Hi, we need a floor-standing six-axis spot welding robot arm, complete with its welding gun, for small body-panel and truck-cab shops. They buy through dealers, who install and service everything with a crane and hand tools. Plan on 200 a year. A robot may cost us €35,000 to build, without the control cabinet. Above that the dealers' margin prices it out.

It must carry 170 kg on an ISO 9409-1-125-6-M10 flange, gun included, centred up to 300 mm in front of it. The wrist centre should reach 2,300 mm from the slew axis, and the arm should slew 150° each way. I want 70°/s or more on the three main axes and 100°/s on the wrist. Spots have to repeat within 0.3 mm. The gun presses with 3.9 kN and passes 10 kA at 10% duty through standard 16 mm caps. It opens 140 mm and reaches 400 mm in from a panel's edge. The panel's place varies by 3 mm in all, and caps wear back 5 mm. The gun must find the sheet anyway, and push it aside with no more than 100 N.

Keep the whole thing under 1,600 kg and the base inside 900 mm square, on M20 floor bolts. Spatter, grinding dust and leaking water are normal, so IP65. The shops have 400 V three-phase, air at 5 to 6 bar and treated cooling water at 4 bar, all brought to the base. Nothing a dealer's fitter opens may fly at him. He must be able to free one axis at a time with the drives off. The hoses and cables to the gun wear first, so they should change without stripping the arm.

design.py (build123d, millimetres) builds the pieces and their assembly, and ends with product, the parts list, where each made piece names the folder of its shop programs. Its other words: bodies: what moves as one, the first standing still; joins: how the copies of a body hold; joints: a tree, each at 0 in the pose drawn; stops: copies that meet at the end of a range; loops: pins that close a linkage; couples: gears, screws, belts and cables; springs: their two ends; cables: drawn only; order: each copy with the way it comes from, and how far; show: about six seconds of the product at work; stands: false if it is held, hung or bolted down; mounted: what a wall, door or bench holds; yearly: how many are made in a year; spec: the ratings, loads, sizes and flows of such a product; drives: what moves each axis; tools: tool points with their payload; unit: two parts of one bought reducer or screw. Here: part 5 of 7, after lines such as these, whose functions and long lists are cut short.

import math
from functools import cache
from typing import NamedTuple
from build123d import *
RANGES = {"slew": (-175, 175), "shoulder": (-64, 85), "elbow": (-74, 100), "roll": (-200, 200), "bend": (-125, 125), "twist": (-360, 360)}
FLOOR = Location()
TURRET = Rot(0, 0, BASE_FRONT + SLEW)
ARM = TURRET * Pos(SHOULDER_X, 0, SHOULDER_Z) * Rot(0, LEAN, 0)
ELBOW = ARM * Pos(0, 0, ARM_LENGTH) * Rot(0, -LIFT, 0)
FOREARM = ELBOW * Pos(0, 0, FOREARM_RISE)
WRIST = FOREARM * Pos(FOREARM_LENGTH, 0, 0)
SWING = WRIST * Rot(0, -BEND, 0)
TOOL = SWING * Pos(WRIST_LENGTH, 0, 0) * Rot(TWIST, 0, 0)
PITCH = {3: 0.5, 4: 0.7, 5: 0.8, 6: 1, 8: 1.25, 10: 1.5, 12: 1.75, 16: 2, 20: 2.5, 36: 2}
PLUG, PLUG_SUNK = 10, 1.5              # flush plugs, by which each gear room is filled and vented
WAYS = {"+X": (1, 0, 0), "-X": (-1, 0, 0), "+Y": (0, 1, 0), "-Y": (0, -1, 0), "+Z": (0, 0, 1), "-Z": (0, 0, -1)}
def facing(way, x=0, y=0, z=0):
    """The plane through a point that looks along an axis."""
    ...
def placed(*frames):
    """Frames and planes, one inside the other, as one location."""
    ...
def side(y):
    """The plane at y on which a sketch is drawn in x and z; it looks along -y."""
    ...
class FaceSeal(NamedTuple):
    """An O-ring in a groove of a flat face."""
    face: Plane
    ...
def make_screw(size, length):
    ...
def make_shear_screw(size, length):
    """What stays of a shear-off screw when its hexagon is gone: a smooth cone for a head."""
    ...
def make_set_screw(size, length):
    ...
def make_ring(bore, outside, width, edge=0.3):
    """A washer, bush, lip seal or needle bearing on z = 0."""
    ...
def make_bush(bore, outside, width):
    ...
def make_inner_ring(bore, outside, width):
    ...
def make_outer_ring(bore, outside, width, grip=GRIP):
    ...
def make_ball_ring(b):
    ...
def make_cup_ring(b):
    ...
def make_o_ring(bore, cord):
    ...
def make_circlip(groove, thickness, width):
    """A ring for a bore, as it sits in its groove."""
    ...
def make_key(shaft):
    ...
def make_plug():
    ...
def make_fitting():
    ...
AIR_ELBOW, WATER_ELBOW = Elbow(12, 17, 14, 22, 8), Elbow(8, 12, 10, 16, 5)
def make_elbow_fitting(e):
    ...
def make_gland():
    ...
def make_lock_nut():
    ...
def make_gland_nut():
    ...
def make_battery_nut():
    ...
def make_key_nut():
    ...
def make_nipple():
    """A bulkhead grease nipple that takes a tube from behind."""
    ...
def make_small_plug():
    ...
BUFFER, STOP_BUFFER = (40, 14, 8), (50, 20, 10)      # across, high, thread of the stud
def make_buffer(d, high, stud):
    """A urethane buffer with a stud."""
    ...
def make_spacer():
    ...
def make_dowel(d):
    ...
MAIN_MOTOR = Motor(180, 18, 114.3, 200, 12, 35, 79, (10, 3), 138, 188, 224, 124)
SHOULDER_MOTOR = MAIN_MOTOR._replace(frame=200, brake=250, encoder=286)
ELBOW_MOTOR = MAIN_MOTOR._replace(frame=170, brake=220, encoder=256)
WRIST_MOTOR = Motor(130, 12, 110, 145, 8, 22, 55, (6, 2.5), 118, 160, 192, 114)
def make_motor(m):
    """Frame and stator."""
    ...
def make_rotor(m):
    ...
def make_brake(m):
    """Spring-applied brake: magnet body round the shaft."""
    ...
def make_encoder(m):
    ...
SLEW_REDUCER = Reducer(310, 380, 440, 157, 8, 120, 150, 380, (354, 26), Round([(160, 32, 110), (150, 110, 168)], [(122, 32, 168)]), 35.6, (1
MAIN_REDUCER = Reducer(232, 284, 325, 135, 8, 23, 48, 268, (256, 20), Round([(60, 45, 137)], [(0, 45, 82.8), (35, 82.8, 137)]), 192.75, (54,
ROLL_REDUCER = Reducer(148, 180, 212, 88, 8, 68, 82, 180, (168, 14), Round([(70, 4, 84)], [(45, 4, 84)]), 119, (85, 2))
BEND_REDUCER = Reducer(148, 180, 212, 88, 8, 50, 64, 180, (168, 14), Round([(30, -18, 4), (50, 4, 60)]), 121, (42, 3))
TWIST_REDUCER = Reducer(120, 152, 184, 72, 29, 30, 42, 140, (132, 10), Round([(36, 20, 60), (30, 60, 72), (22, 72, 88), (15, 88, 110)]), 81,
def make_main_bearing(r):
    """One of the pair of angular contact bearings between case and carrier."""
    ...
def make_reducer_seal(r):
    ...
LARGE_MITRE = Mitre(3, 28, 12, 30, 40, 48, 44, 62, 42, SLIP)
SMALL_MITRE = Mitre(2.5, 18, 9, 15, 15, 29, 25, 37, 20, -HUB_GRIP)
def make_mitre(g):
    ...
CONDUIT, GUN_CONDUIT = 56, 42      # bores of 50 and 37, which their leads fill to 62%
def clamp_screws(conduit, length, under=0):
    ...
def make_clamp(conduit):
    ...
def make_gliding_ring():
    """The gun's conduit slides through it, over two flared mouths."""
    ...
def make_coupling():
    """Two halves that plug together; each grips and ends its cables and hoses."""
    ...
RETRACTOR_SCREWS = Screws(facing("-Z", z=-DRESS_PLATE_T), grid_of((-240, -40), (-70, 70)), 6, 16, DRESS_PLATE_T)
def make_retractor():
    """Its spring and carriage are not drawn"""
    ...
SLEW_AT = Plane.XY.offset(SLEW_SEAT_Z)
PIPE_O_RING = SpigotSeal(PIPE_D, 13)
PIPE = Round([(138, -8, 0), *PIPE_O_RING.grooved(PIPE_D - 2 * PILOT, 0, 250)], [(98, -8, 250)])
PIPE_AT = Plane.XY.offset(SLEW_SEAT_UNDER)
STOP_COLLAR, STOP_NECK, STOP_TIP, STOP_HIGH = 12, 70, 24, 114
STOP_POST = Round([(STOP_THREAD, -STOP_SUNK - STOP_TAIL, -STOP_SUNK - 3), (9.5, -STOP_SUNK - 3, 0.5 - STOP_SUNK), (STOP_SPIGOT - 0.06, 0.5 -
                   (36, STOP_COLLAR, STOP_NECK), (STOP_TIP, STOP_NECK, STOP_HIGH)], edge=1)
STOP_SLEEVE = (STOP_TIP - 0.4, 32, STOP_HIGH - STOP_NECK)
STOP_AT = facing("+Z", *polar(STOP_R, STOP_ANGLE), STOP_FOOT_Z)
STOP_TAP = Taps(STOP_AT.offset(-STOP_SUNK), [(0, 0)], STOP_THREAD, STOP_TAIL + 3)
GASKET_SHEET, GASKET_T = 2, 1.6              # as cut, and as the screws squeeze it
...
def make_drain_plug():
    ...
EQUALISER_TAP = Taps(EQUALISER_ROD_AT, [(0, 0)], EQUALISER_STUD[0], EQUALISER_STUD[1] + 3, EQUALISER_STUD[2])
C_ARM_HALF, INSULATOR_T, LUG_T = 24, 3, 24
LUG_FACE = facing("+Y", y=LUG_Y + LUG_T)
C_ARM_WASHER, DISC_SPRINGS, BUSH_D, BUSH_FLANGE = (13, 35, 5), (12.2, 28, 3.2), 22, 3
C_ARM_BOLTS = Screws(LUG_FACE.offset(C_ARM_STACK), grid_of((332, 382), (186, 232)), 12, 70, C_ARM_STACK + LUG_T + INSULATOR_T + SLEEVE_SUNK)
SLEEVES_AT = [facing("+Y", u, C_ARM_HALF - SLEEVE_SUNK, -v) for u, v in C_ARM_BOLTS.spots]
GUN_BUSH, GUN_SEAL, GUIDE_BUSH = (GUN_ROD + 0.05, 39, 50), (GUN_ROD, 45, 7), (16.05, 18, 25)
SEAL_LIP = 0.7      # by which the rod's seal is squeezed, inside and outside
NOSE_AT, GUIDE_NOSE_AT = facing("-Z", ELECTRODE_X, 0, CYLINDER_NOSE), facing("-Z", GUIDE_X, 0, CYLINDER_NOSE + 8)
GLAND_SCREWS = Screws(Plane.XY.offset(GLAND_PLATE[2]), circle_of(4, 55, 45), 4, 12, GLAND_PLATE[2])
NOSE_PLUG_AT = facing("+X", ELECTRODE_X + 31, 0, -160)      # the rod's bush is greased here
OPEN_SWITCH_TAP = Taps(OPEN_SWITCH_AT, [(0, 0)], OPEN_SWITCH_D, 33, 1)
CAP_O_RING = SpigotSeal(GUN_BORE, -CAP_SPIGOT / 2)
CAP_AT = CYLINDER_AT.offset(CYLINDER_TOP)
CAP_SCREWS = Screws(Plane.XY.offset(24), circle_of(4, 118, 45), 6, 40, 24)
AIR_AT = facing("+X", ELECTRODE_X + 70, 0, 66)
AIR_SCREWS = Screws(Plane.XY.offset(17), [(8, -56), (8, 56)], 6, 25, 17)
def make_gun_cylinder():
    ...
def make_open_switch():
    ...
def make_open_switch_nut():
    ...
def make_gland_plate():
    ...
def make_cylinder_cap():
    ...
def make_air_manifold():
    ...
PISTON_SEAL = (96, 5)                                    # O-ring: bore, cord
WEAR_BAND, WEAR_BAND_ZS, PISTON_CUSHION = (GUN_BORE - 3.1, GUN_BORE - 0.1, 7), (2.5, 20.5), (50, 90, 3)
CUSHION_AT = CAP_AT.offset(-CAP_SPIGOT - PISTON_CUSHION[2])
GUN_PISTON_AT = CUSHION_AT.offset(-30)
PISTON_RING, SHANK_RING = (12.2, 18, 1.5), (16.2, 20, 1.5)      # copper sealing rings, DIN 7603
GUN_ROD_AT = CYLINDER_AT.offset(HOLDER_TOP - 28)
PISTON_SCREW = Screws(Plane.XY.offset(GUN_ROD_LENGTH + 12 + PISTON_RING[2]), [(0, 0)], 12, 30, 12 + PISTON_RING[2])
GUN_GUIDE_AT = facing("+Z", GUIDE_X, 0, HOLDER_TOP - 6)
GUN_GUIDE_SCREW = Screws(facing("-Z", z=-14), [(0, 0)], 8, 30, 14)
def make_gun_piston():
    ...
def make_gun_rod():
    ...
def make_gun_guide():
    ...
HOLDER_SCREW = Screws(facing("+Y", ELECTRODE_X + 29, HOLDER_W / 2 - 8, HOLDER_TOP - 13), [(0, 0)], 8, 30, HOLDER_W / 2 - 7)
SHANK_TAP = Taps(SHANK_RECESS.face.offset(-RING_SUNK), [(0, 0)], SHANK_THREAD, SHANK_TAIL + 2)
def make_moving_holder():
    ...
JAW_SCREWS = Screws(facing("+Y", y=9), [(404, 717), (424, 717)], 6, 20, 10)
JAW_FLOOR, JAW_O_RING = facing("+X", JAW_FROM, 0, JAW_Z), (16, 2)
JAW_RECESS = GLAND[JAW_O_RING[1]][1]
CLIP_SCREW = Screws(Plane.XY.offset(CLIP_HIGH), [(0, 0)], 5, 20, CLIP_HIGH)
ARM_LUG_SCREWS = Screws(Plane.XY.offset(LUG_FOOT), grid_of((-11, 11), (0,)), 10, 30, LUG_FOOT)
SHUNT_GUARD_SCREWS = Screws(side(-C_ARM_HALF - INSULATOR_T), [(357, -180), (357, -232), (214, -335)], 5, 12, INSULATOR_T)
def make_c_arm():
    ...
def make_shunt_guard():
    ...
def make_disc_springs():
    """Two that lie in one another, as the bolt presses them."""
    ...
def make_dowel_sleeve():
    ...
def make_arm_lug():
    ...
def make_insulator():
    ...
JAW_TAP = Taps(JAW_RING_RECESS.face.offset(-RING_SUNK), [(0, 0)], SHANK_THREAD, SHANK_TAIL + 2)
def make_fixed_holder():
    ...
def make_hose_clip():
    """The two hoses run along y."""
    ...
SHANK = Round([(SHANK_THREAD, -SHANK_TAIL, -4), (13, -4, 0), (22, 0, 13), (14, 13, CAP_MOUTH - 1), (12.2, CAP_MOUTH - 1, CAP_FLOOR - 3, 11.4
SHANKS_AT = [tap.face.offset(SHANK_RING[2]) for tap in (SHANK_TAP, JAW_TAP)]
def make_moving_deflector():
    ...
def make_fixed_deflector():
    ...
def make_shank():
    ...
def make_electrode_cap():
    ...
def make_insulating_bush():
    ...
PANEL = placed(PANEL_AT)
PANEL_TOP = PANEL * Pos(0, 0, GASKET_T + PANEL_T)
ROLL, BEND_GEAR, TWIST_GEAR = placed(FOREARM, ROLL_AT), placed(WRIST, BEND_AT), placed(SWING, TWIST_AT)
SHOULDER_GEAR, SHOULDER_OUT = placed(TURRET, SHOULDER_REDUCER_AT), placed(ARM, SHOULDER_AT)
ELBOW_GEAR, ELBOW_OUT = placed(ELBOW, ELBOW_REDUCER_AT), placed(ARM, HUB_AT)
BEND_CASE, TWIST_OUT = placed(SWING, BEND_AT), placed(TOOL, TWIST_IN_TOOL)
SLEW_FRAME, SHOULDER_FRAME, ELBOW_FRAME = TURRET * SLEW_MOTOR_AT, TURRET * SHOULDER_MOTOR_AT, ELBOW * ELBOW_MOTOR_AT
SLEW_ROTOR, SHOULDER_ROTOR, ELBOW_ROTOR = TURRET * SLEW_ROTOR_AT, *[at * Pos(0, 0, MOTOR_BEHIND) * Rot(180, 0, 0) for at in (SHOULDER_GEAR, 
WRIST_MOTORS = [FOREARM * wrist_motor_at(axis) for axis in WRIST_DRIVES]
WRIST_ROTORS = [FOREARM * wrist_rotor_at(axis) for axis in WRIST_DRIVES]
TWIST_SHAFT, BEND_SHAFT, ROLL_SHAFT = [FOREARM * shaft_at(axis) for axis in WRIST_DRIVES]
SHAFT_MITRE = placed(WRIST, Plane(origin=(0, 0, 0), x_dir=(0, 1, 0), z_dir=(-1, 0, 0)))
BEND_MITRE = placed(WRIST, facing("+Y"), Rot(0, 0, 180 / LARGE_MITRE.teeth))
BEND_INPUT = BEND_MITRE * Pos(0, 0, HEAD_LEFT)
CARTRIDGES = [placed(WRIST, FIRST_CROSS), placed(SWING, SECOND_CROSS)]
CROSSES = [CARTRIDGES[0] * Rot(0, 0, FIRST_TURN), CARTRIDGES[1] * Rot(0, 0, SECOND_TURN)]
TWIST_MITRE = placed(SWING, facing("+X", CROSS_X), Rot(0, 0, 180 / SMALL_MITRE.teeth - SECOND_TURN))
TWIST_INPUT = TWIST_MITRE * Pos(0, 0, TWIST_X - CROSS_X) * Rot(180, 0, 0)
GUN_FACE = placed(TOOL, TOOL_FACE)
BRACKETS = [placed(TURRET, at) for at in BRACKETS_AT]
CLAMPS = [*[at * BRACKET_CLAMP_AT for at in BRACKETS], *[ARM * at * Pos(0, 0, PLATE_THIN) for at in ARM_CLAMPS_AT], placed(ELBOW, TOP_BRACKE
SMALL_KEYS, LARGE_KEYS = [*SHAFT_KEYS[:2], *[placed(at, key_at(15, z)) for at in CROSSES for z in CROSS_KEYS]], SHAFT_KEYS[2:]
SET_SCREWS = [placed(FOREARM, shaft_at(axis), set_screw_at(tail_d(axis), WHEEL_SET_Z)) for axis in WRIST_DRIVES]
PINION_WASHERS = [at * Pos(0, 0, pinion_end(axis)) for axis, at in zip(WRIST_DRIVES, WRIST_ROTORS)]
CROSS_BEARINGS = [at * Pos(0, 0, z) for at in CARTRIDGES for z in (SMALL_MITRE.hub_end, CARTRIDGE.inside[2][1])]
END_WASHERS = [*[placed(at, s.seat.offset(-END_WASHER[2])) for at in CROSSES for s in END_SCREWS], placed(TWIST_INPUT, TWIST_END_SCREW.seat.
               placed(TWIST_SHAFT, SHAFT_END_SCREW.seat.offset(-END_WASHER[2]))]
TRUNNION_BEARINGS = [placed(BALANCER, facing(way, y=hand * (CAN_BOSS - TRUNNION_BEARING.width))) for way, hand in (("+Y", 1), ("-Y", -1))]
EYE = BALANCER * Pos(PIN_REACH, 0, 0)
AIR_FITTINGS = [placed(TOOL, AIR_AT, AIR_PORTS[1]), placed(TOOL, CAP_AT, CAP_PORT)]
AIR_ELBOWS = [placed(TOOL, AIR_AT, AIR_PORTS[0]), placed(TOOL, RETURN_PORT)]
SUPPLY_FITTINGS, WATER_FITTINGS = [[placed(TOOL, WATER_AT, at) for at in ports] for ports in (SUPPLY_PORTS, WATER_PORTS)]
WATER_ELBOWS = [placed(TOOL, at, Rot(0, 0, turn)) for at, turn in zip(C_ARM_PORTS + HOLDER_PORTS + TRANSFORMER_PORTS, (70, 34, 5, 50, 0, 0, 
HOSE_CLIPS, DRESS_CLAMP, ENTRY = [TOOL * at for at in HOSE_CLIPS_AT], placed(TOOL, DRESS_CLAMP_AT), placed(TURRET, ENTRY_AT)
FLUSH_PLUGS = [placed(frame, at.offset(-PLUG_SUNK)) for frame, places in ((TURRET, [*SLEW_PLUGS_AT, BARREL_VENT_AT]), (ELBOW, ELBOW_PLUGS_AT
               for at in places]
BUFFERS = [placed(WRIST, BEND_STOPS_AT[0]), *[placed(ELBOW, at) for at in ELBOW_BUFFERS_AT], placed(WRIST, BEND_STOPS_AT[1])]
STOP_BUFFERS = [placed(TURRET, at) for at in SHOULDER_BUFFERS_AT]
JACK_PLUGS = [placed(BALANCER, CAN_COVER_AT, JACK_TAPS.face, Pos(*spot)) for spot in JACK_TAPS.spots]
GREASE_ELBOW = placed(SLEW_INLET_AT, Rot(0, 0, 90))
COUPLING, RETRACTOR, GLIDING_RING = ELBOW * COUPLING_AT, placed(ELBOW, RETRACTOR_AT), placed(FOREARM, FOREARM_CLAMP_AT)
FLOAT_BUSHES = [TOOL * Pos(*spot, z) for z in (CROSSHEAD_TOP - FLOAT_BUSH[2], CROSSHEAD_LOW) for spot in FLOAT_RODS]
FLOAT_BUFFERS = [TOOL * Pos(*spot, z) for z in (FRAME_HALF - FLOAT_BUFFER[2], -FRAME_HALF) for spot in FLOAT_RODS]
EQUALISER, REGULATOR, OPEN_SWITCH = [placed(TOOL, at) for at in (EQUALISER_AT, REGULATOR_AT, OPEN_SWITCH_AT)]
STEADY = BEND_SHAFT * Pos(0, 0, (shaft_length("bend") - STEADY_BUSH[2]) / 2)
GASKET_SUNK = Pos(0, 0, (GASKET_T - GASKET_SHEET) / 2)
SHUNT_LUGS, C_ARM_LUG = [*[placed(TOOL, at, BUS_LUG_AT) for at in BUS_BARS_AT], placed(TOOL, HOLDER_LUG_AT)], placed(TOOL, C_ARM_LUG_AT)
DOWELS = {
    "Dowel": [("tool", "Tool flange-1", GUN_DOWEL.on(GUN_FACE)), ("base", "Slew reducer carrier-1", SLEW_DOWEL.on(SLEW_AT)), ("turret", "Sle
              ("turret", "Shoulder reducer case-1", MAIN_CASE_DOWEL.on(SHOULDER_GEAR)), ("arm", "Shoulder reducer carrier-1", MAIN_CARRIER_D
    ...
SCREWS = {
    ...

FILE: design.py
    "Balancer cover screw": ("balancer", placed(BALANCER, CAN_COVER_AT), CAN_SCREWS), "Balancer guide screw": ("balancer", placed(BALANCER, GUIDE_AT), GUIDE_SCREW),
    "Elbow case bolt": ("elbow", ELBOW_GEAR, ELBOW_CASE_BOLTS), "Elbow motor bolt": ("elbow", ELBOW_FRAME, MAIN_MOTOR_BOLTS),
    "Top bracket screw": ("elbow", placed(ELBOW, TOP_BRACKET_AT), BRACKET_SCREWS), "Top clamp screw": ("elbow", CLAMPS[4], clamp_screws(CONDUIT, 12)),
    "Twist motor bolt": ("elbow", WRIST_MOTORS[0], WRIST_MOTOR_BOLTS), "Bend motor bolt": ("elbow", WRIST_MOTORS[1], WRIST_MOTOR_BOLTS), "Roll motor bolt": ("elbow", WRIST_MOTORS[2], WRIST_MOTOR_BOLTS),
    **{f"{axis.capitalize()} pinion bolt": (f"{axis} rotor", at, pinion_bolt(axis)) for axis, at in zip(WRIST_DRIVES, WRIST_ROTORS)},
    "Forearm bolt": ("elbow", FOREARM, FOREARM_BOLTS), "Collar screw": ("elbow", placed(FOREARM, COLLAR_AT), COLLAR_SCREWS), "Roll carrier bolt": ("elbow", ROLL, CARRIER_BOLTS),
    "Dress plate bolt": ("elbow", ELBOW, DRESS_BOLTS), "Retractor screw": ("elbow", RETRACTOR, RETRACTOR_SCREWS), "Coupling screw": ("elbow", COUPLING, COUPLING_SCREWS),
    "Forearm clamp screw": ("elbow", GLIDING_RING, clamp_screws(GUN_CONDUIT, 16)), "Zero plate screw": ("elbow", placed(FOREARM, ZERO_PLATE_AT), ZERO_SCREWS),
    "Wrist bolt": ("wrist", ROLL, WRIST_BOLTS), "Bend carrier bolt": ("wrist", BEND_GEAR, CARRIER_BOLTS), "First cartridge screw": ("wrist", CARTRIDGES[0], CARTRIDGE_SCREWS),
    "Bend case bolt": ("swing", BEND_CASE, BEND_CASE_BOLTS), "Twist case bolt": ("swing", TWIST_GEAR, TWIST_CASE_BOLTS), "Second cartridge screw": ("swing", CARTRIDGES[1], CARTRIDGE_SCREWS),
    "Cheek cover screw": ("swing", placed(SWING, COVER_AT), COVER_SCREWS),
    "First gear screw": ("first cross", CROSSES[0], END_SCREWS[0]), "First mitre screw": ("first cross", CROSSES[0], END_SCREWS[1]),
    "Second gear screw": ("second cross", CROSSES[1], END_SCREWS[0]), "Second mitre screw": ("second cross", CROSSES[1], END_SCREWS[1]),
    "Twist shaft screw": ("twist shaft", TWIST_SHAFT, SHAFT_END_SCREW), "Twist mitre screw": ("twist input", TWIST_INPUT, TWIST_END_SCREW),
    "Tool flange bolt": ("tool", GUN_FACE, TOOL_FLANGE_BOLTS), "Gun bolt": ("tool", GUN_FACE, GUN_BOLTS),
    "Upper adapter screw": ("tool", TOOL, ADAPTER_SCREWS[0]), "Lower adapter screw": ("tool", TOOL, ADAPTER_SCREWS[1]), "Dress clamp screw": ("tool", DRESS_CLAMP, DRESS_SCREWS),
    "Top clip screw": ("gun head", HOSE_CLIPS[0], CLIP_SCREW), "Rear clip screw": ("gun head", HOSE_CLIPS[1], CLIP_SCREW), "Low clip screw": ("gun head", HOSE_CLIPS[2], CLIP_SCREW),
    "Upper hanger screw": ("tool", TOOL, HANGER_SCREWS[0]), "Lower hanger screw": ("tool", TOOL, HANGER_SCREWS[1]),
    "Upper equaliser screw": ("tool", TOOL, FLOAT_SCREWS[0]), "Lower equaliser screw": ("tool", TOOL, FLOAT_SCREWS[1]), "Gland screw": ("gun head", placed(TOOL, NOSE_AT), GLAND_SCREWS),
    "Equaliser cylinder screw": ("tool", EQUALISER, EQUALISER_SCREWS), "Regulator screw": ("tool", REGULATOR, REGULATOR_SCREWS), "Shunt guard screw": ("gun head", TOOL, SHUNT_GUARD_SCREWS),
    "Left bus screw": ("tool", placed(TOOL, BUS_BARS_AT[0]), BUS_SCREWS), "Right bus screw": ("tool", placed(TOOL, BUS_BARS_AT[1]), BUS_SCREWS),
    "Valve screw": ("tool", placed(TOOL, VALVE_AT), VALVE_SCREWS), "Junction screw": ("tool", TOOL, JUNCTION_SCREWS), "Water manifold screw": ("tool", placed(TOOL, WATER_AT), WATER_SCREWS),
    "Cylinder cap screw": ("gun head", placed(TOOL, CAP_AT), CAP_SCREWS), "Air manifold screw": ("gun head", placed(TOOL, AIR_AT), AIR_SCREWS),
    "Left lug screw": ("tool", SHUNT_LUGS[0], LUG_SCREW), "Right lug screw": ("tool", SHUNT_LUGS[1], LUG_SCREW), "C-arm lug screw": ("gun head", C_ARM_LUG, ARM_LUG_SCREWS),
    "Holder lug screw": ("gun rod", SHUNT_LUGS[2], LUG_SCREW), "C-arm bolt": ("gun head", TOOL, C_ARM_BOLTS), "Jaw screw": ("gun head", TOOL, JAW_SCREWS),
    "Piston screw": ("gun rod", placed(TOOL, GUN_ROD_AT), PISTON_SCREW), "Gun guide screw": ("gun rod", placed(TOOL, GUN_GUIDE_AT), GUN_GUIDE_SCREW), "Holder screw": ("gun rod", TOOL, HOLDER_SCREW),
}
PAINTED_SCREWS = ("Left trunnion screw", "Right trunnion screw", "Arm pin screw", "Elbow bolt", "Shoulder case bolt", "Elbow case bolt", "Balancer guide screw",
                  "Forearm bolt", "Collar screw", "Wrist bolt", "Bend carrier bolt", "Bend case bolt", "Twist case bolt", "Cheek cover screw")
# The O-rings of the housings' joints, likewise
O_RINGS = {
    "Pipe O-ring": ("base", placed(PIPE_AT), PIPE_O_RING), "Slew carrier O-ring": ("base", placed(SLEW_AT), SLEW_O_RING), "Slew case O-ring": ("turret", placed(TURRET, SLEW_AT), SLEW_REDUCER.seal()),
    "Slew inlet O-ring": ("base", placed(SLEW_AT), SLEW_INLET_O_RING),
    "Shoulder case O-ring": ("turret", SHOULDER_GEAR, MAIN_REDUCER.seal()), "Shoulder inner O-ring": ("arm", SHOULDER_OUT, SHOULDER_O_RINGS[0]), "Shoulder outer O-ring": ("arm", SHOULDER_OUT, SHOULDER_O_RINGS[1]),
    "Elbow case O-ring": ("elbow", ELBOW_GEAR, MAIN_REDUCER.seal()), "Forearm O-ring": ("elbow", FOREARM, FOREARM_O_RING), "Roll carrier O-ring": ("elbow", ROLL, ROLL_O_RING),
    "Roll case O-ring": ("wrist", ROLL, ROLL_REDUCER.seal()), "Bend pilot O-ring": ("wrist", BEND_GEAR, BEND_O_RING), "Cartridge O-ring": ("wrist", WRIST, CARTRIDGE_O_RING),
    "Bend case O-ring": ("swing", BEND_CASE, BEND_REDUCER.seal()), "Twist case O-ring": ("swing", TWIST_GEAR, TWIST_REDUCER.seal()), "Cap O-ring": ("gun head", placed(TOOL, CAP_AT), CAP_O_RING),
}


def screws(name, make=make_screw):
    _, frame, s = SCREWS[name]
    return [placed(frame, s.seat, Pos(*spot)) * make(s.size, s.length) for spot in s.spots]


def dowels(name):
    return [dowel.place() * make_dowel(dowel.d) for _, _, dowel in DOWELS[name]]


def main_bearings(frame, r):
    return [frame * Pos(0, 0, z) * make_main_bearing(r) for z in r.bearings()]


def reducer_seal(frame, r):
    return frame * Pos(0, 0, r.nose + 1) * make_reducer_seal(r)


def motor_o_ring(frame, m):
    return frame * m.seal().place() * make_o_ring(m.seal().bore, m.seal().cord)


def o_ring(name):
    _, frame, seal = O_RINGS[name]
    return frame * seal.place() * make_o_ring(seal.bore, seal.cord)


if __name__ == "__main__":
    assembly = Compound(children=[
        FLOOR * make_base(),  # Base-1
        placed(PIPE_AT) * make_cable_pipe(),  # Cable pipe-1
        placed(PIPE_AT.offset(PIPE.outside[0][1])) * make_pipe_mouth(),  # Pipe mouth-1
        placed(STOP_AT) * make_stop_post(),  # Stop post-1
        placed(STOP_AT.offset(STOP_NECK)) * make_ring(*STOP_SLEEVE),  # Stop sleeve-1
        placed(HATCH_AT, GASKET_SUNK) * make_bottom_gasket(),  # Bottom gasket-1
        placed(HATCH_AT.offset(GASKET_T)) * make_bottom_cover(),  # Bottom cover-1
        GREASE_ELBOW * make_elbow_fitting(WATER_ELBOW),  # Grease elbow-1
        PANEL * GASKET_SUNK * make_panel_gasket(),  # Panel gasket-1
        PANEL * make_connector_panel(),  # Connector panel-1
        PANEL_TOP * Pos(*POWER_SOCKET.spot) * make_socket(POWER_SOCKET),  # Power socket-1
        PANEL_TOP * Pos(*SIGNAL_SOCKET.spot) * make_socket(SIGNAL_SOCKET),  # Socket-1
        PANEL_TOP * Pos(*KEY_SPOT) * make_key_switch(),  # Key switch-1
        PANEL * Pos(*KEY_SPOT, GASKET_T - 5) * make_key_nut(),  # Key switch nut-1
        PANEL * GUARD_AT * make_button_guard(),  # Button guard-1
        PANEL_TOP * Pos(*NIPPLE_SPOT) * make_nipple(),  # Grease nipple-1
        *[PANEL_TOP * Pos(*spot) * make_gland() for spot in GLAND_SPOTS],  # Gland
        *[PANEL * Pos(*spot, GASKET_T - 5) * make_gland_nut() for spot in GLAND_SPOTS],  # Gland nut
        PANEL_TOP * Pos(*BATTERY_SPOT) * make_battery(),  # Battery-1
        PANEL * Pos(*BATTERY_SPOT, GASKET_T - 5) * make_battery_nut(),  # Battery nut-1

        *[PANEL_TOP * Pos(*spot) * Rot(180, 0, 0) * make_spacer() for spot in SPACER_SPOTS],  # Spacer
        *[PANEL_TOP * Pos(*BOARD_SPOT) * Pos(*spot) * make_button() for spot in BUTTONS],  # Release button
        PANEL_TOP * Pos(*BOARD_SPOT) * Pos(*LAMP_SPOT) * make_light_pipe(),  # Light pipe-1
        PANEL * BOARD_AT * make_board(),  # Brake release board-1
        PANEL * Pos(*EARTH_SCREW.spots[0]) * make_ring(*EARTH_LUG),  # Earth lug-1
        placed(SLEW_AT) * make_slew_carrier(),  # Slew reducer carrier-1
        placed(TURRET, SLEW_AT) * make_slew_case(),  # Slew reducer case-1
        placed(TURRET, SLEW_AT) * make_slew_input(),  # Slew reducer input-1
        *main_bearings(placed(TURRET, SLEW_AT), SLEW_REDUCER),  # Slew main bearing
        reducer_seal(placed(TURRET, SLEW_AT), SLEW_REDUCER),  # Slew reducer seal-1
        placed(TURRET, CENTRE_GEAR_AT) * make_centre_gear(),  # Centre gear-1
        SLEW_ROTOR * make_slew_pinion(),  # Slew pinion-1
        TURRET * make_turret(),  # Turret-1
        placed(TURRET, PIPE_SEAL_AT) * make_ring(*PIPE_SEAL),  # Pipe seal-1
        ENTRY * make_entry_plate(),  # Entry plate-1
        *[at * make_set_screw(PLUG, PLUG) for at in FLUSH_PLUGS],  # Flush plug
        *[at * make_buffer(*STOP_BUFFER) for at in STOP_BUFFERS],  # Stop buffer
        SLEW_FRAME * make_motor(MAIN_MOTOR),  # Main motor-1
        SLEW_ROTOR * make_rotor(MAIN_MOTOR),  # Main rotor-1
        SLEW_FRAME * make_brake(MAIN_MOTOR),  # Main brake-1
        SLEW_FRAME * make_encoder(MAIN_MOTOR),  # Main encoder-1
        motor_o_ring(SLEW_FRAME, MAIN_MOTOR),  # Main motor O-ring-1
        SHOULDER_FRAME * make_motor(SHOULDER_MOTOR),  # Shoulder motor-1
        SHOULDER_ROTOR * make_rotor(SHOULDER_MOTOR),  # Shoulder rotor-1
        SHOULDER_FRAME * make_brake(SHOULDER_MOTOR),  # Shoulder brake-1
        SHOULDER_FRAME * make_encoder(SHOULDER_MOTOR),  # Shoulder encoder-1
        motor_o_ring(SHOULDER_FRAME, SHOULDER_MOTOR),  # Shoulder motor O-ring-1
        SHOULDER_GEAR * make_shoulder_case(),  # Shoulder reducer case-1
        SHOULDER_OUT * make_shoulder_carrier(),  # Shoulder reducer carrier-1
        SHOULDER_GEAR * make_main_input(),  # Shoulder reducer input-1
        *main_bearings(SHOULDER_GEAR, MAIN_REDUCER),  # Shoulder main bearing
        reducer_seal(SHOULDER_GEAR, MAIN_REDUCER),  # Shoulder reducer seal-1
        *[placed(TURRET, at) * make_trunnion_pin() for at in TRUNNIONS_AT],  # Trunnion pin
        *[at * make_conduit_bracket() for at in BRACKETS],  # Conduit bracket
        *[at * make_clamp(CONDUIT) for at in CLAMPS],  # Conduit clamp
        *[at * make_plug() for at in (placed(TURRET, BARREL_PLUG_AT), placed(ELBOW, ELBOW_PLUG_AT))],  # Grease plug
        ARM * make_lower_arm(),  # Lower arm-1
        placed(ARM, ARM_PIN_AT) * make_arm_pin(),  # Arm pin-1
        placed(ARM, LABEL_AT) * make_label_plate(),  # Label plate-1
        *[ARM * at * make_clamp_plate() for at in ARM_CLAMPS_AT],  # Clamp plate
        BALANCER * make_balancer_housing(),  # Balancer housing-1
        placed(BALANCER, CAN_COVER_AT) * make_balancer_cover(),  # Balancer cover-1
        placed(BALANCER, GUIDE_AT) * make_balancer_guide(),  # Balancer guide-1
        placed(BALANCER, GUIDE_RING_AT) * make_bush(*GUIDE_RING),  # Guide ring-1
        placed(BALANCER, GUIDE_RING_AT.offset(GUIDE_RING[2])) * make_bush(*WIPER),  # Rod wiper-1
        *[placed(BALANCER, facing("+X", CAN_CLIP_X + k * CAN_CLIP[1]), Rot(0, 0, 180 * k)) * make_circlip(*CAN_CLIP) for k in (0, 1)],  # Retaining ring
        *[at * make_plug() for at in JACK_PLUGS],  # Jack plug
        *[at * make_ball_ring(TRUNNION_BEARING) for at in TRUNNION_BEARINGS],  # Trunnion bearing inner ring
        *[at * make_cup_ring(TRUNNION_BEARING) for at in TRUNNION_BEARINGS],  # Trunnion bearing outer ring
        placed(BALANCER, PISTON_AT) * make_balancer_piston(),  # Balancer piston-1
        placed(BALANCER, PISTON_AT) * make_bush(*PISTON_BUSH),  # Piston bush-1
        placed(BALANCER, ROD_AT) * make_balancer_rod(),  # Balancer rod-1
        placed(BALANCER, facing("+X", SPRING_FROM)) * make_spring(*OUTER_SPRING),  # Outer spring-1
        placed(BALANCER, facing("+X", SPRING_FROM)) * make_spring(*INNER_SPRING),  # Inner spring-1
        placed(EYE, facing("+X", -ROD_END_REACH)) * make_lock_nut(),  # Lock nut-1
        EYE * make_rod_end(),  # Rod end-1
        placed(ARM, facing("+Y", PIN_X, BALANCER_Y, PIN_Z)) * make_rod_end_ball(),  # Rod end ball-1
        ELBOW * make_elbow_housing(),  # Elbow housing-1
        ELBOW_FRAME * make_motor(ELBOW_MOTOR),  # Elbow motor-1
        ELBOW_ROTOR * make_rotor(ELBOW_MOTOR),  # Elbow rotor-1
        ELBOW_FRAME * make_brake(ELBOW_MOTOR),  # Elbow brake-1
        ELBOW_FRAME * make_encoder(ELBOW_MOTOR),  # Elbow encoder-1
        motor_o_ring(ELBOW_FRAME, ELBOW_MOTOR),  # Elbow motor O-ring-1
        ELBOW_GEAR * make_elbow_case(),  # Elbow reducer case-1
        ELBOW_OUT * make_elbow_carrier(),  # Elbow reducer carrier-1
        ELBOW_GEAR * make_main_input(),  # Elbow reducer input-1
        *main_bearings(ELBOW_GEAR, MAIN_REDUCER),  # Elbow main bearing
        reducer_seal(ELBOW_GEAR, MAIN_REDUCER),  # Elbow reducer seal-1
        placed(ELBOW, TOP_BRACKET_AT) * make_top_bracket(),  # Top bracket-1
        *[at * make_motor(WRIST_MOTOR) for at in WRIST_MOTORS],  # Wrist motor
        *[at * make_rotor(WRIST_MOTOR) for at in WRIST_ROTORS],  # Wrist rotor
        *[at * make_brake(WRIST_MOTOR) for at in WRIST_MOTORS],  # Wrist brake
        *[at * make_encoder(WRIST_MOTOR) for at in WRIST_MOTORS],  # Wrist encoder
        *[motor_o_ring(at, WRIST_MOTOR) for at in WRIST_MOTORS],  # Wrist motor O-ring
        WRIST_ROTORS[0] * make_twist_pinion(),  # Twist pinion-1
        WRIST_ROTORS[1] * make_bend_pinion(),  # Bend pinion-1
        WRIST_ROTORS[2] * make_roll_pinion(),  # Roll pinion-1
        *[at * make_ring(*PINION_WASHER) for at in PINION_WASHERS],  # Pinion washer
        TWIST_SHAFT * make_twist_wheel(),  # Twist wheel-1
        BEND_SHAFT * make_bend_wheel(),  # Bend wheel-1
        ROLL_SHAFT * make_roll_wheel(),  # Roll wheel-1
        TWIST_SHAFT * make_twist_shaft(),  # Twist shaft-1
        BEND_SHAFT * make_bend_tube(),  # Bend tube-1
        ROLL_SHAFT * make_roll_tube(),  # Roll tube-1
        *[at * make_key(15) for at in SMALL_KEYS],  # Small key
        *[at * make_key(30) for at in LARGE_KEYS],  # Large key
        *[at * make_set_screw(*SET_SCREW) for at in SET_SCREWS],  # Set screw
        *[BEND_SHAFT * Pos(0, 0, z) * make_needles("bend") for z in needle_seats("bend")],  # Small needle bearing
        ROLL_SHAFT * make_needles("roll"),  # Large needle bearing-1
        BEND_SHAFT * Pos(0, 0, seal_seat("bend")) * make_shaft_seal("bend"),  # Small shaft seal-1
        ROLL_SHAFT * Pos(0, 0, seal_seat("roll")) * make_shaft_seal("roll"),  # Large shaft seal-1
        STEADY * make_ring(*STEADY_BUSH),  # Steady bush-1
        TWIST_SHAFT * Pos(0, 0, WHEEL_LENGTH) * make_ring(*THRUST_BEARINGS["twist"]),  # Small thrust bearing-1
        BEND_SHAFT * Pos(0, 0, WHEEL_LENGTH) * make_ring(*THRUST_BEARINGS["bend"]),  # Large thrust bearing-1
        SHAFT_MITRE * Pos(0, 0, SMALL_MITRE.back) * make_ring(*THRUST_BEARINGS["mitre"]),  # Mitre thrust bearing-1
        FOREARM * make_forearm(),  # Forearm-1
        placed(FOREARM, ROLL_BEARING_AT) * make_inner_ring(*ROLL_BEARING),  # Roll bearing inner ring-1
        placed(FOREARM, ROLL_BEARING_AT) * make_outer_ring(*ROLL_BEARING, 0),  # Roll bearing outer ring-1
        placed(FOREARM, ROLL_BEARING_AT.offset(-ROLL_CLIP[1])) * make_circlip(*ROLL_CLIP),  # Circlip-1
        placed(FOREARM, TUBE_SEAL_AT) * make_ring(*TUBE_SEAL),  # Tube seal-1
        *[placed(ELBOW, DRESS_BOSS_AT, Pos(*spot)) * make_ring(*DRESS_SPACER) for spot in DRESS_BOLTS.spots],  # Dress spacer
        placed(ELBOW, DRESS_PLATE_AT) * make_dress_plate(),  # Dress plate-1
        RETRACTOR * make_retractor(),  # Retractor-1
        COUPLING * make_coupling(),  # Dress coupling-1
        GLIDING_RING * make_gliding_ring(),  # Gliding ring-1
        DRESS_CLAMP * make_clamp(GUN_CONDUIT),  # Dress clamp-1
        placed(FOREARM, ZERO_PLATE_AT) * make_zero_plate(),  # Zero plate-1
        placed(FOREARM, COLLAR_AT) * make_roll_collar(),  # Roll collar-1
        placed(FOREARM, COLLAR_AT.offset(COLLAR.inside[1][1])) * make_ring(*ROLL_SEAL),  # Roll seal-1
        ROLL * make_roll_carrier(),  # Roll reducer carrier-1
        ROLL * make_roll_case(),  # Roll reducer case-1
        ROLL * make_roll_input(),  # Roll reducer input-1
        *main_bearings(ROLL, ROLL_REDUCER),  # Roll main bearing
        reducer_seal(ROLL, ROLL_REDUCER),  # Roll reducer seal-1
        WRIST * make_wrist_body(),  # Wrist body-1
        placed(WRIST, BEND_BEARING_AT) * make_inner_ring(*BEND_BEARING),  # Bend bearing inner ring-1
        placed(WRIST, BEND_BEARING_AT) * make_outer_ring(*BEND_BEARING, 0),  # Bend bearing outer ring-1
        *[at * make_buffer(*BUFFER) for at in BUFFERS],  # Buffer
        placed(WRIST, HEAD_CAP_AT) * make_head_cap(),  # Head cap-1
        *[at * make_mitre(LARGE_MITRE) for at in (SHAFT_MITRE, BEND_MITRE)],  # Large mitre
        *[at * make_mitre(SMALL_MITRE) for at in (SHAFT_MITRE, *CROSSES, TWIST_MITRE)],  # Small mitre
        BEND_GEAR * make_bend_carrier(),  # Bend reducer carrier-1
        BEND_CASE * make_bend_case(),  # Bend reducer case-1
        BEND_INPUT * make_bend_input(),  # Bend reducer input-1
        *main_bearings(BEND_CASE, BEND_REDUCER),  # Bend main bearing
        reducer_seal(BEND_CASE, BEND_REDUCER),  # Bend reducer seal-1
        SWING * make_swing_housing(),  # Swing housing-1
        *[at * make_cartridge() for at in CARTRIDGES],  # Cartridge
        *[at * make_inner_ring(*CROSS_BEARING) for at in CROSS_BEARINGS],  # Cross bearing inner ring
        *[at * make_outer_ring(*CROSS_BEARING) for at in CROSS_BEARINGS],  # Cross bearing outer ring
        *[at * Pos(0, 0, CARTRIDGE.inside[1][1]) * make_ring(*CROSS_SPACER) for at in CARTRIDGES],  # Spacer sleeve
        *[at * make_cross_shaft() for at in CROSSES],  # Cross shaft
        *[at * make_cross_gear() for at in CROSSES],  # Cross gear
        *[at * make_ring(*END_WASHER) for at in END_WASHERS],  # End washer
        placed(SWING, FORK_BEARING_AT) * make_inner_ring(*FORK_BEARING),  # Fork bearing inner ring-1
        placed(SWING, FORK_BEARING_AT) * make_outer_ring(*FORK_BEARING),  # Fork bearing outer ring-1
        placed(SWING, COVER_AT, GASKET_SUNK) * make_cheek_gasket(),  # Cheek gasket-1
        placed(SWING, COVER_AT.offset(GASKET_T)) * make_cheek_cover(),  # Cheek cover-1
        TWIST_GEAR * make_twist_case(),  # Twist reducer case-1
        TWIST_OUT * make_twist_carrier(),  # Twist reducer carrier-1
        TWIST_INPUT * make_twist_input(),  # Twist reducer input-1
        *main_bearings(TWIST_GEAR, TWIST_REDUCER),  # Twist main bearing
        reducer_seal(TWIST_GEAR, TWIST_REDUCER),  # Twist reducer seal-1
        GUN_FACE * make_tool_flange(),  # Tool flange-1
        *dowels("Dowel"),  # Dowel
        *dowels("Small dowel"),  # Small dowel
        *dowels("Locating pin"),  # Locating pin
        TOOL * make_gun_adapter(),  # Gun adapter-1
        *[TOOL * Pos(0, 0, z) * make_hanger_plate() for z in (FRAME_HALF, -FRAME_HALF - PLATE_T)],  # Hanger plate
        TOOL * make_transformer(),  # Transformer-1
        *[placed(TOOL, at) * make_bus_bar() for at in BUS_BARS_AT],  # Bus bar
        placed(TOOL, VALVE_AT) * make_valve_block(),  # Valve block-1
        *[placed(TOOL, VALVE_AT, Pos(*spot)) * make_valve_coil() for spot in VALVE_COILS],  # Valve coil
        placed(TOOL, TOP_OF_GUN) * make_junction_base(),  # Junction base-1
        placed(TOOL, TOP_OF_GUN.offset(JUNCTION_BASE_T)) * make_junction_box(),  # Junction box-1
        placed(TOOL, WATER_AT) * make_water_manifold(),  # Water manifold-1
        *[placed(TOOL, WATER_AT, Pos(*spot)) * make_bush(*WATER_SLEEVE) for spot in WATER_SCREWS.spots],  # Compression sleeve
        placed(TOOL, WATER_AT, DRAIN_AT) * make_drain_plug(),  # Drain plug-1
        TOOL * make_gun_cylinder(),  # Gun cylinder-1
        *[TOOL * Pos(*spot, -FRAME_HALF) * make_equaliser_rod() for spot in FLOAT_RODS],  # Equaliser rod
        *[at * make_bush(*FLOAT_BUSH) for at in FLOAT_BUSHES],  # Equaliser bush
        *[at * make_ring(*FLOAT_BUFFER) for at in FLOAT_BUFFERS],  # Equaliser buffer
        *[EQUALISER * Pos(*spot, -EQUALISER_SPACER[2]) * make_ring(*EQUALISER_SPACER) for spot in EQUALISER_HOLES],  # Equaliser spacer
        EQUALISER * make_equaliser_cylinder(),  # Equaliser cylinder-1
        placed(TOOL, EQUALISER_ROD_AT) * make_equaliser_piston(),  # Equaliser piston-1
        REGULATOR * make_regulator(),  # Pressure regulator-1
        OPEN_SWITCH * make_open_switch(),  # Proximity switch-1
        OPEN_SWITCH * make_open_switch_nut(),  # Proximity switch nut-1
        placed(TOOL, NOSE_AT) * make_gland_plate(),  # Gland plate-1
        placed(TOOL, NOSE_PLUG_AT) * make_small_plug(),  # Nose plug-1
        placed(TOOL, CUSHION_AT) * make_ring(*PISTON_CUSHION),  # Piston cushion-1
        placed(TOOL, CAP_AT) * make_cylinder_cap(),  # Cylinder cap-1
        placed(TOOL, AIR_AT) * make_air_manifold(),  # Air manifold-1
        *[at * make_fitting() for at in AIR_FITTINGS],  # Air fitting
        *[at * make_elbow_fitting(AIR_ELBOW) for at in AIR_ELBOWS],  # Air elbow
        *[at * make_fitting() for at in WATER_FITTINGS],  # Water fitting
        *[at * make_fitting() for at in SUPPLY_FITTINGS],  # Supply fitting
        *[at * make_elbow_fitting(WATER_ELBOW) for at in WATER_ELBOWS],  # Water elbow
        *[at * make_hose_clip() for at in HOSE_CLIPS],  # Hose clip
        placed(TOOL, NOSE_AT.offset(-GUN_SEAL[2] - GUN_BUSH[2])) * make_bush(*GUN_BUSH),  # Rod bush-1
        placed(TOOL, NOSE_AT.offset(-GUN_SEAL[2])) * make_ring(GUN_SEAL[0] - 2 * SEAL_LIP, GUN_SEAL[1] + 2 * SEAL_LIP, GUN_SEAL[2]),  # Rod seal-1
        placed(TOOL, GUIDE_NOSE_AT.offset(-GUIDE_BUSH[2])) * make_bush(*GUIDE_BUSH),  # Guide bush-1
        placed(TOOL, GUN_PISTON_AT) * make_gun_piston(),  # Gun piston-1
        *[placed(TOOL, GUN_PISTON_AT.offset(z)) * make_ring(*WEAR_BAND, 0) for z in WEAR_BAND_ZS],  # Guide strip
        placed(TOOL, GUN_PISTON_AT.offset(14.8)) * make_o_ring(*PISTON_SEAL),  # Piston seal-1
        placed(TOOL, GUN_ROD_AT, PISTON_SCREW.seat.offset(-PISTON_RING[2])) * make_ring(*PISTON_RING),  # Piston sealing ring-1
        placed(TOOL, GUN_ROD_AT) * make_gun_rod(),  # Gun rod-1
        placed(TOOL, GUN_GUIDE_AT) * make_gun_guide(),  # Gun guide-1
        TOOL * make_moving_holder(),  # Moving holder-1
        TOOL * Pos(0, C_ARM_HALF, 0) * make_insulator(),  # Insulator-1
        *[placed(TOOL, LUG_FACE, Pos(*spot)) * make_insulating_bush() for spot in C_ARM_BOLTS.spots],  # Insulating bush
        *[placed(TOOL, LUG_FACE, Pos(*spot, BUSH_FLANGE)) * make_ring(*C_ARM_WASHER) for spot in C_ARM_BOLTS.spots],  # Washer
        *[placed(TOOL, C_ARM_BOLTS.seat, Pos(*spot, -DISC_SPRINGS[2])) * make_disc_springs() for spot in C_ARM_BOLTS.spots],  # Disc spring pair
        *[placed(TOOL, at) * make_dowel_sleeve() for at in SLEEVES_AT],  # Dowel sleeve
        placed(TOOL, side(-C_ARM_HALF)) * make_shunt_guard(),  # Shunt guard-1
        *[at * make_shunt_lug() for at in SHUNT_LUGS],  # Shunt lug
        C_ARM_LUG * make_arm_lug(),  # Arm lug-1
        TOOL * make_c_arm(),  # C-arm-1
        TOOL * make_fixed_holder(),  # Fixed holder-1
        placed(TOOL, JAW_FLOOR.offset(-JAW_RECESS / 2)) * make_o_ring(*JAW_O_RING),  # Jaw O-ring-1
        TOOL * make_moving_deflector(),  # Moving deflector-1
        TOOL * make_fixed_deflector(),  # Fixed deflector-1
        *[placed(TOOL, at.offset(-SHANK_RING[2])) * make_ring(*SHANK_RING) for at in SHANKS_AT],  # Shank sealing ring
        *[placed(TOOL, at) * make_shank() for at in SHANKS_AT],  # Shank
        *[placed(TOOL, at) * make_electrode_cap() for at in SHANKS_AT],  # Electrode cap
        o_ring("Pipe O-ring"),  # Pipe O-ring-1
        o_ring("Slew carrier O-ring"),  # Slew carrier O-ring-1
        o_ring("Slew inlet O-ring"),  # Slew inlet O-ring-1
        o_ring("Slew case O-ring"),  # Slew case O-ring-1
        o_ring("Shoulder case O-ring"),  # Shoulder case O-ring-1
        o_ring("Shoulder inner O-ring"),  # Shoulder inner O-ring-1
        o_ring("Shoulder outer O-ring"),  # Shoulder outer O-ring-1
        o_ring("Elbow case O-ring"),  # Elbow case O-ring-1
        o_ring("Forearm O-ring"),  # Forearm O-ring-1
        o_ring("Roll carrier O-ring"),  # Roll carrier O-ring-1
        o_ring("Roll case O-ring"),  # Roll case O-ring-1
        o_ring("Bend pilot O-ring"),  # Bend pilot O-ring-1
        o_ring("Cartridge O-ring"),  # Cartridge O-ring-1
        o_ring("Bend case O-ring"),  # Bend case O-ring-1
        o_ring("Twist case O-ring"),  # Twist case O-ring-1
        o_ring("Cap O-ring"),  # Cap O-ring-1
        *screws("Slew bolt"),  # Slew bolt
        *screws("Floor bolt"),  # Floor bolt
        *screws("Pipe screw"),  # Pipe screw
        *screws("Panel screw"),  # Panel screw
        *screws("Bottom screw"),  # Bottom screw
        *screws("Guard screw"),  # Guard screw
        *screws("Socket screw"),  # Socket screw
        *screws("Board screw"),  # Board screw
        *screws("Earth screw"),  # Earth screw
        *screws("Entry screw"),  # Entry screw
        *screws("Slew case bolt"),  # Slew case bolt
        *screws("Centre gear screw"),  # Centre gear screw

        *screws("Draw bolt"),  # Draw bolt
        *screws("Slew motor bolt"),  # Slew motor bolt
        *screws("Shoulder case bolt"),  # Shoulder case bolt
        *screws("Shoulder motor bolt"),  # Shoulder motor bolt
        *screws("Left trunnion screw"),  # Left trunnion screw
        *screws("Right trunnion screw"),  # Right trunnion screw
        *screws("Front bracket screw"),  # Front bracket screw
        *screws("Rear bracket screw"),  # Rear bracket screw
        *screws("Front clamp screw"),  # Front clamp screw
        *screws("Rear clamp screw"),  # Rear clamp screw
        *screws("Shoulder bolt"),  # Shoulder bolt
        *screws("Arm pin screw"),  # Arm pin screw
        *screws("Elbow bolt"),  # Elbow bolt
        *screws("Disc clamp screw"),  # Disc clamp screw
        *screws("Hub clamp screw"),  # Hub clamp screw
        *screws("Balancer cover screw", make_shear_screw),  # Balancer cover screw
        *screws("Balancer guide screw"),  # Balancer guide screw
        *screws("Elbow case bolt"),  # Elbow case bolt
        *screws("Elbow motor bolt"),  # Elbow motor bolt
        *screws("Top bracket screw"),  # Top bracket screw
        *screws("Top clamp screw"),  # Top clamp screw
        *screws("Twist motor bolt"),  # Twist motor bolt
        *screws("Bend motor bolt"),  # Bend motor bolt
        *screws("Roll motor bolt"),  # Roll motor bolt
        *screws("Twist pinion bolt"),  # Twist pinion bolt
        *screws("Bend pinion bolt"),  # Bend pinion bolt
        *screws("Roll pinion bolt"),  # Roll pinion bolt
        *screws("Forearm bolt"),  # Forearm bolt
        *screws("Collar screw"),  # Collar screw
        *screws("Roll carrier bolt"),  # Roll carrier bolt
        *screws("Dress plate bolt"),  # Dress plate bolt
        *screws("Retractor screw"),  # Retractor screw
        *screws("Coupling screw"),  # Coupling screw
        *screws("Forearm clamp screw"),  # Forearm clamp screw
        *screws("Zero plate screw"),  # Zero plate screw
        *screws("Wrist bolt"),  # Wrist bolt
        *screws("Bend carrier bolt"),  # Bend carrier bolt
        *screws("First cartridge screw"),  # First cartridge screw
        *screws("Bend case bolt"),  # Bend case bolt
        *screws("Twist case bolt"),  # Twist case bolt
        *screws("Second cartridge screw"),  # Second cartridge screw
        *screws("Cheek cover screw"),  # Cheek cover screw
        *screws("First gear screw"),  # First gear screw
        *screws("First mitre screw"),  # First mitre screw
        *screws("Second gear screw"),  # Second gear screw
        *screws("Second mitre screw"),  # Second mitre screw
        *screws("Twist shaft screw"),  # Twist shaft screw
        *screws("Twist mitre screw"),  # Twist mitre screw
        *screws("Tool flange bolt"),  # Tool flange bolt
        *screws("Gun bolt"),  # Gun bolt
        *screws("Upper adapter screw"),  # Upper adapter screw
        *screws("Lower adapter screw"),  # Lower adapter screw
        *screws("Dress clamp screw"),  # Dress clamp screw
        *screws("Top clip screw"),  # Top clip screw
        *screws("Rear clip screw"),  # Rear clip screw
        *screws("Low clip screw"),  # Low clip screw
        *screws("Upper hanger screw"),  # Upper hanger screw
        *screws("Lower hanger screw"),  # Lower hanger screw
        *screws("Upper equaliser screw"),  # Upper equaliser screw
        *screws("Lower equaliser screw"),  # Lower equaliser screw
        *screws("Equaliser cylinder screw"),  # Equaliser cylinder screw
        *screws("Regulator screw"),  # Regulator screw
        *screws("Shunt guard screw"),  # Shunt guard screw
        *screws("Gland screw"),  # Gland screw
        *screws("Left bus screw"),  # Left bus screw
        *screws("Right bus screw"),  # Right bus screw
        *screws("Valve screw"),  # Valve screw
        *screws("Junction screw"),  # Junction screw
        *screws("Water manifold screw"),  # Water manifold screw
        *screws("Cylinder cap screw"),  # Cylinder cap screw
        *screws("Air manifold screw"),  # Air manifold screw
        *screws("Left lug screw"),  # Left lug screw
        *screws("Right lug screw"),  # Right lug screw
        *screws("C-arm lug screw"),  # C-arm lug screw
        *screws("Holder lug screw"),  # Holder lug screw
        *screws("C-arm bolt"),  # C-arm bolt
        *screws("Jaw screw"),  # Jaw screw
        *screws("Piston screw"),  # Piston screw
        *screws("Gun guide screw"),  # Gun guide screw
        *screws("Holder screw"),  # Holder screw
    ])


# ================================================================ product
def point(frame, x=0, y=0, z=0):
    return [round(v, 3) for v in (placed(frame) * Pos(x, y, z)).position]


def way(frame, direction):
    """A direction of a frame, by name or as a vector, in the product's axes."""
    heading = Vector(WAYS.get(direction, direction)).normalized()
    return [round(v, 6) for v in (placed(frame) * Pos(heading)).position - placed(frame).position]


def some(name, *numbers):
    return [f"{name}-{k}" for k in numbers]


def one(*names):
    return [f"{name}-1" for name in names]


def every(name):
    return some(name, *range(1, len(SCREWS[name][2].spots) + 1))


def put(copies, frame=None, direction="+Z", travel=100):
    return {"put": copies} if frame is None else {"put": copies, "from": way(frame, direction), "travel": travel}


def drive_in(*names):
    return [put(every(name), placed(frame, s.seat), "+Z", s.length + s.size) for name in names for _, frame, s in [SCREWS[name]]]


def drive_in_singly(name):
    """Screws that stand round something."""
    return [{**step, "put": [copy]} for step in drive_in(name) for copy in step["put"]]


def group(name, steps, frame, direction, travel):
    """What is built on a bench, and the way in which it then comes in."""
    return [{"group": name, "steps": steps}, put([f"@{name}"], frame, direction, travel)]


def o_rings(*names):
    """Each is laid into its groove from the open side: a face's, or the free end of a spigot."""
    ends = {"Bend case O-ring": "-Z", "Bend pilot O-ring": "-Z", "Cap O-ring": "-Z"}
    return [put(one(name), frame * seal.place(), ends.get(name, "+Z"), 20 if isinstance(seal, FaceSeal) else 260) for name in names for _, frame, seal in [O_RINGS[name]]]


def plugs(*numbers):
    return fitting_steps("Flush plug", FLUSH_PLUGS, *numbers)


def press_in(name, *numbers):
    return [put([f"{name}-{k}"], dowel.face, "+Z", 2 * dowel.d) for k in numbers for _, _, dowel in [DOWELS[name][k - 1]]]


def motor(size, k):
    return [f"{size} {part}-{k}" for part in ("motor", "brake", "encoder")]


def motor_steps(size, k, at):
    return [put([*motor(size, k), f"{size} rotor-{k}"]), put([f"{size} motor O-ring-{k}"], at, "+Z", 90)]


def reducer_shell(axis):
    return [*one(f"{axis} reducer case", f"{axis} reducer seal"), *some(f"{axis} main bearing", 1, 2)]


def reducer(axis):
    return [*reducer_shell(axis), *one(f"{axis} reducer carrier", f"{axis} reducer input")]


def bearing(name, k=1):
    return [f"{name} inner ring-{k}", f"{name} outer ring-{k}"]


def made(name, material, finish, **more):
    return {name: {"folder": name.lower().replace(" ", "_").replace("-", "_"), "material": material, "finish": finish, **more}}


def bought(name, what, finish, material, grams=None, **more):
    return {name: {"bought": what, "finish": finish, "material": material, **({"grams": grams} if grams else {}), **more}}


def motor_pieces(size, what, m, grams):
    return {**bought(f"{size} motor", what, BLACK, "steel", grams[0]), **bought(f"{size} rotor", what, "steel", "steel", grams[1], threads=m.shaft_end().threads()),
            **bought(f"{size} brake", what, BLACK, "steel", grams[2]), **bought(f"{size} encoder", what, "black plastic", "PA6", grams[3]),
            f"{size} motor O-ring": {"bought": f"ORING {m.seal().bore}x{m.seal().cord}"}}


def reducer_pieces(axis, what, kg, finish, case=None, carrier=None, shaft=None):
    threads = lambda taps: {"threads": taps.threads()} if taps else {}
    return {**bought(f"{axis} reducer case", what, finish, "steel", round(330 * kg), **threads(case)), **bought(f"{axis} reducer carrier", what, finish, "steel", round(590 * kg), **threads(carrier)),
            **bought(f"{axis} reducer input", what, "steel", "steel", **threads(shaft)), **bought(f"{axis} main bearing", what, "steel", "steel"),
            **bought(f"{axis} reducer seal", what, "black rubber", "rubber NBR")}


def bearing_pieces(name, what, grams):
    return {**bought(f"{name} inner ring", what, "steel", "bearing steel 100Cr6", round(0.4 * grams)), **bought(f"{name} outer ring", what, "steel", "bearing steel 100Cr6", round(0.6 * grams))}


def male_thread(shape):
    """The first step of a turned piece."""
    d, low, high = shape.outside[0]
    return [{"male": True, "d": d, "pitch": PITCH[d], "from": [0, 0, high], "to": [0, 0, low]}]


def hinge(name, on, moves, frame, axis, **more):
    return {"name": name, "type": "hinge", "on": on, "moves": moves, "at": point(frame), "axis": way(frame, axis), **more}


def travel_of(axis, pose):
    return [limit - pose for limit in RANGES[axis]]


YELLOW, BLACK, SILVER = "#f0b400 paint", "#101010 paint", "#a9a9a4 paint"
IRON, GEAR_STEEL, SHAFT_STEEL, ALUMINIUM, MILD_STEEL = "ductile iron", "case-hardening steel 16MnCr5", "hardened shaft steel", "aluminium 6061-T6", "mild steel S235"
VALVE = "5/3 double solenoid valve with exhaust centre, 24 V 2 W, 1200 l/min, with push-in ports and throttled silencers"
SMALL_CYLINDER = "double-acting compact air cylinder ISO 21287, 40 x 20, with low-friction seals, a long rod M10x1.25 and throttled push-in ports"
PAIR_RATIO = WHEEL_TEETH / PINION_TEETH

PIECES = {
    **made("Base", IRON, BLACK, threads=STOP_TAP.threads()), **made("Cable pipe", "steel C45", "steel"),
    **made("Stop post", "alloy steel 42CrMo4", "blackened steel", threads=male_thread(STOP_POST)),
    **made("Bottom cover", MILD_STEEL, BLACK), **made("Bottom gasket", "rubber NBR", "black rubber"), **made("Button guard", ALUMINIUM, BLACK),
    **made("Panel gasket", "rubber NBR", "black rubber"), **made("Connector panel", MILD_STEEL, BLACK), **made("Brake release board", "FR4", "green"),
    **made("Centre gear", GEAR_STEEL, "steel"), **made("Slew pinion", GEAR_STEEL, "steel"), **made("Turret", IRON, YELLOW),
    **made("Trunnion pin", "alloy steel 42CrMo4", YELLOW), **made("Conduit bracket", MILD_STEEL, BLACK),
    **made("Lower arm", IRON, YELLOW), **made("Arm pin", "alloy steel 42CrMo4", YELLOW), **made("Label plate", "aluminium 5052-H32", "white paint"), **made("Clamp plate", MILD_STEEL, BLACK),
    **made("Balancer housing", IRON, YELLOW), **made("Balancer cover", "steel C45", YELLOW), **made("Balancer guide", SHAFT_STEEL, "steel"),
    **made("Balancer piston", "structural steel S355", "steel"), **made("Balancer rod", "structural steel S355", "chrome", threads=ROD_THREAD.threads()),
    **made("Outer spring", "spring steel", "blackened steel"), **made("Inner spring", "spring steel", "blackened steel"),
    **made("Elbow housing", IRON, YELLOW), **made("Top bracket", MILD_STEEL, BLACK), **made("Dress plate", ALUMINIUM, BLACK),
    **{name: piece for axis in ("Twist", "Bend", "Roll") for part in ("pinion", "wheel") for name, piece in made(f"{axis} {part}", GEAR_STEEL, "steel").items()},
    **made("Twist shaft", SHAFT_STEEL, "steel"), **made("Bend tube", SHAFT_STEEL, "steel"), **made("Roll tube", SHAFT_STEEL, "steel"),
    **made("Forearm", IRON, YELLOW), **made("Zero plate", MILD_STEEL, "blackened steel"), **made("Roll collar", "steel C45", YELLOW), **made("Wrist body", IRON, YELLOW), **made("Swing housing", IRON, YELLOW),
    **made("Cartridge", "steel C45", "steel"), **made("Cross shaft", "alloy steel 42CrMo4", "steel"), **made("Cross gear", GEAR_STEEL, "steel"),
    **made("Cheek gasket", "rubber NBR", "black rubber"), **made("Cheek cover", ALUMINIUM, YELLOW), **made("Tool flange", "steel C45", "blackened steel"),
    **made("Gun adapter", ALUMINIUM, BLACK), **made("Hanger plate", ALUMINIUM, "aluminium"), **made("Bus bar", "copper", "copper"),
    **made("Junction base", "acetal (POM)", "black plastic"), **made("Water manifold", "acetal (POM)", "black plastic"),
    **made("Equaliser rod", SHAFT_STEEL, "steel"), **made("Shunt guard", "phenolic laminate", "brown plastic"), **made("Gland plate", "stainless steel 304", "stainless steel"),
    **made("Gun cylinder", "aluminium A356", "aluminium", threads=[*EQUALISER_TAP.threads(), *OPEN_SWITCH_TAP.threads()]),
    **made("Cylinder cap", ALUMINIUM, "aluminium"), **made("Air manifold", "brass C360", "brass"),
    **made("Gun piston", ALUMINIUM, "aluminium"), **made("Gun rod", SHAFT_STEEL, "steel"), **made("Gun guide", SHAFT_STEEL, "steel"),
    # The copper of holders and shanks is the electrode grade CuCr1Zr, aged after forming to a yield of 380 MPa; the greatest weld force bends the fixed holder to 160 MPa
    **made("Moving holder", "copper", "nickel", threads=SHANK_TAP.threads()), **made("Fixed holder", "copper", "nickel", threads=JAW_TAP.threads()), **made("Shank", "copper", "nickel", threads=male_thread(SHANK)),
    **made("Insulator", "phenolic laminate", "brown plastic"), **made("Insulating bush", "phenolic laminate", "brown plastic"), **made("C-arm", "aluminium A356", "aluminium"),

    **motor_pieces("Main", "AC servo motor 180 frame 400 V 4.5 kW 28 N m, 3000 rpm at most, with 24 V spring brake, thermistor and 17-bit absolute encoder", MAIN_MOTOR, (11500, 5500, 4000, 400)),
    **motor_pieces("Shoulder", "AC servo motor 180 frame 400 V 5.5 kW 35 N m, 3000 rpm at most, with 24 V spring brake, thermistor and 17-bit absolute encoder", SHOULDER_MOTOR, (16000, 7500, 4000, 400)),
    **motor_pieces("Elbow", "AC servo motor 180 frame 400 V 5 kW 32 N m, 3000 rpm at most, with 24 V spring brake, thermistor and 17-bit absolute encoder", ELBOW_MOTOR, (13800, 6500, 4000, 400)),
    **motor_pieces("Wrist", "AC servo motor 130 frame 400 V 2 kW 10 N m, 3000 rpm at most, with 24 V spring brake, thermistor and 17-bit absolute encoder", WRIST_MOTOR, (4300, 2100, 1500, 300)),
    **reducer_pieces("Slew", "hollow cycloidal reducer size 320C, ratio 35.6", 80, "steel", carrier=SLEW_CARRIER_TAPS, shaft=SLEW_INPUT_TAPS),
    **reducer_pieces("Shoulder", "cycloidal reducer size 500N, ratio 192.75, tapped case", 57, "steel", case=SHOULDER_CASE_TAPS),
    **reducer_pieces("Elbow", "cycloidal reducer size 500N, ratio 192.75, tapped carrier", 57, YELLOW, carrier=ELBOW_CARRIER_TAPS),
    **reducer_pieces("Roll", "hollow cycloidal reducer size 100, ratio 119", 14, YELLOW, case=ROLL_CASE_TAPS),
    **reducer_pieces("Bend", "sealed cycloidal reducer size 100N, ratio 121", 14, YELLOW),
    **reducer_pieces("Twist", "cycloidal reducer size 60N, ratio 81", 9, "blackened steel", carrier=TWIST_CARRIER_TAPS, shaft=TWIST_END_SCREW.taps()),
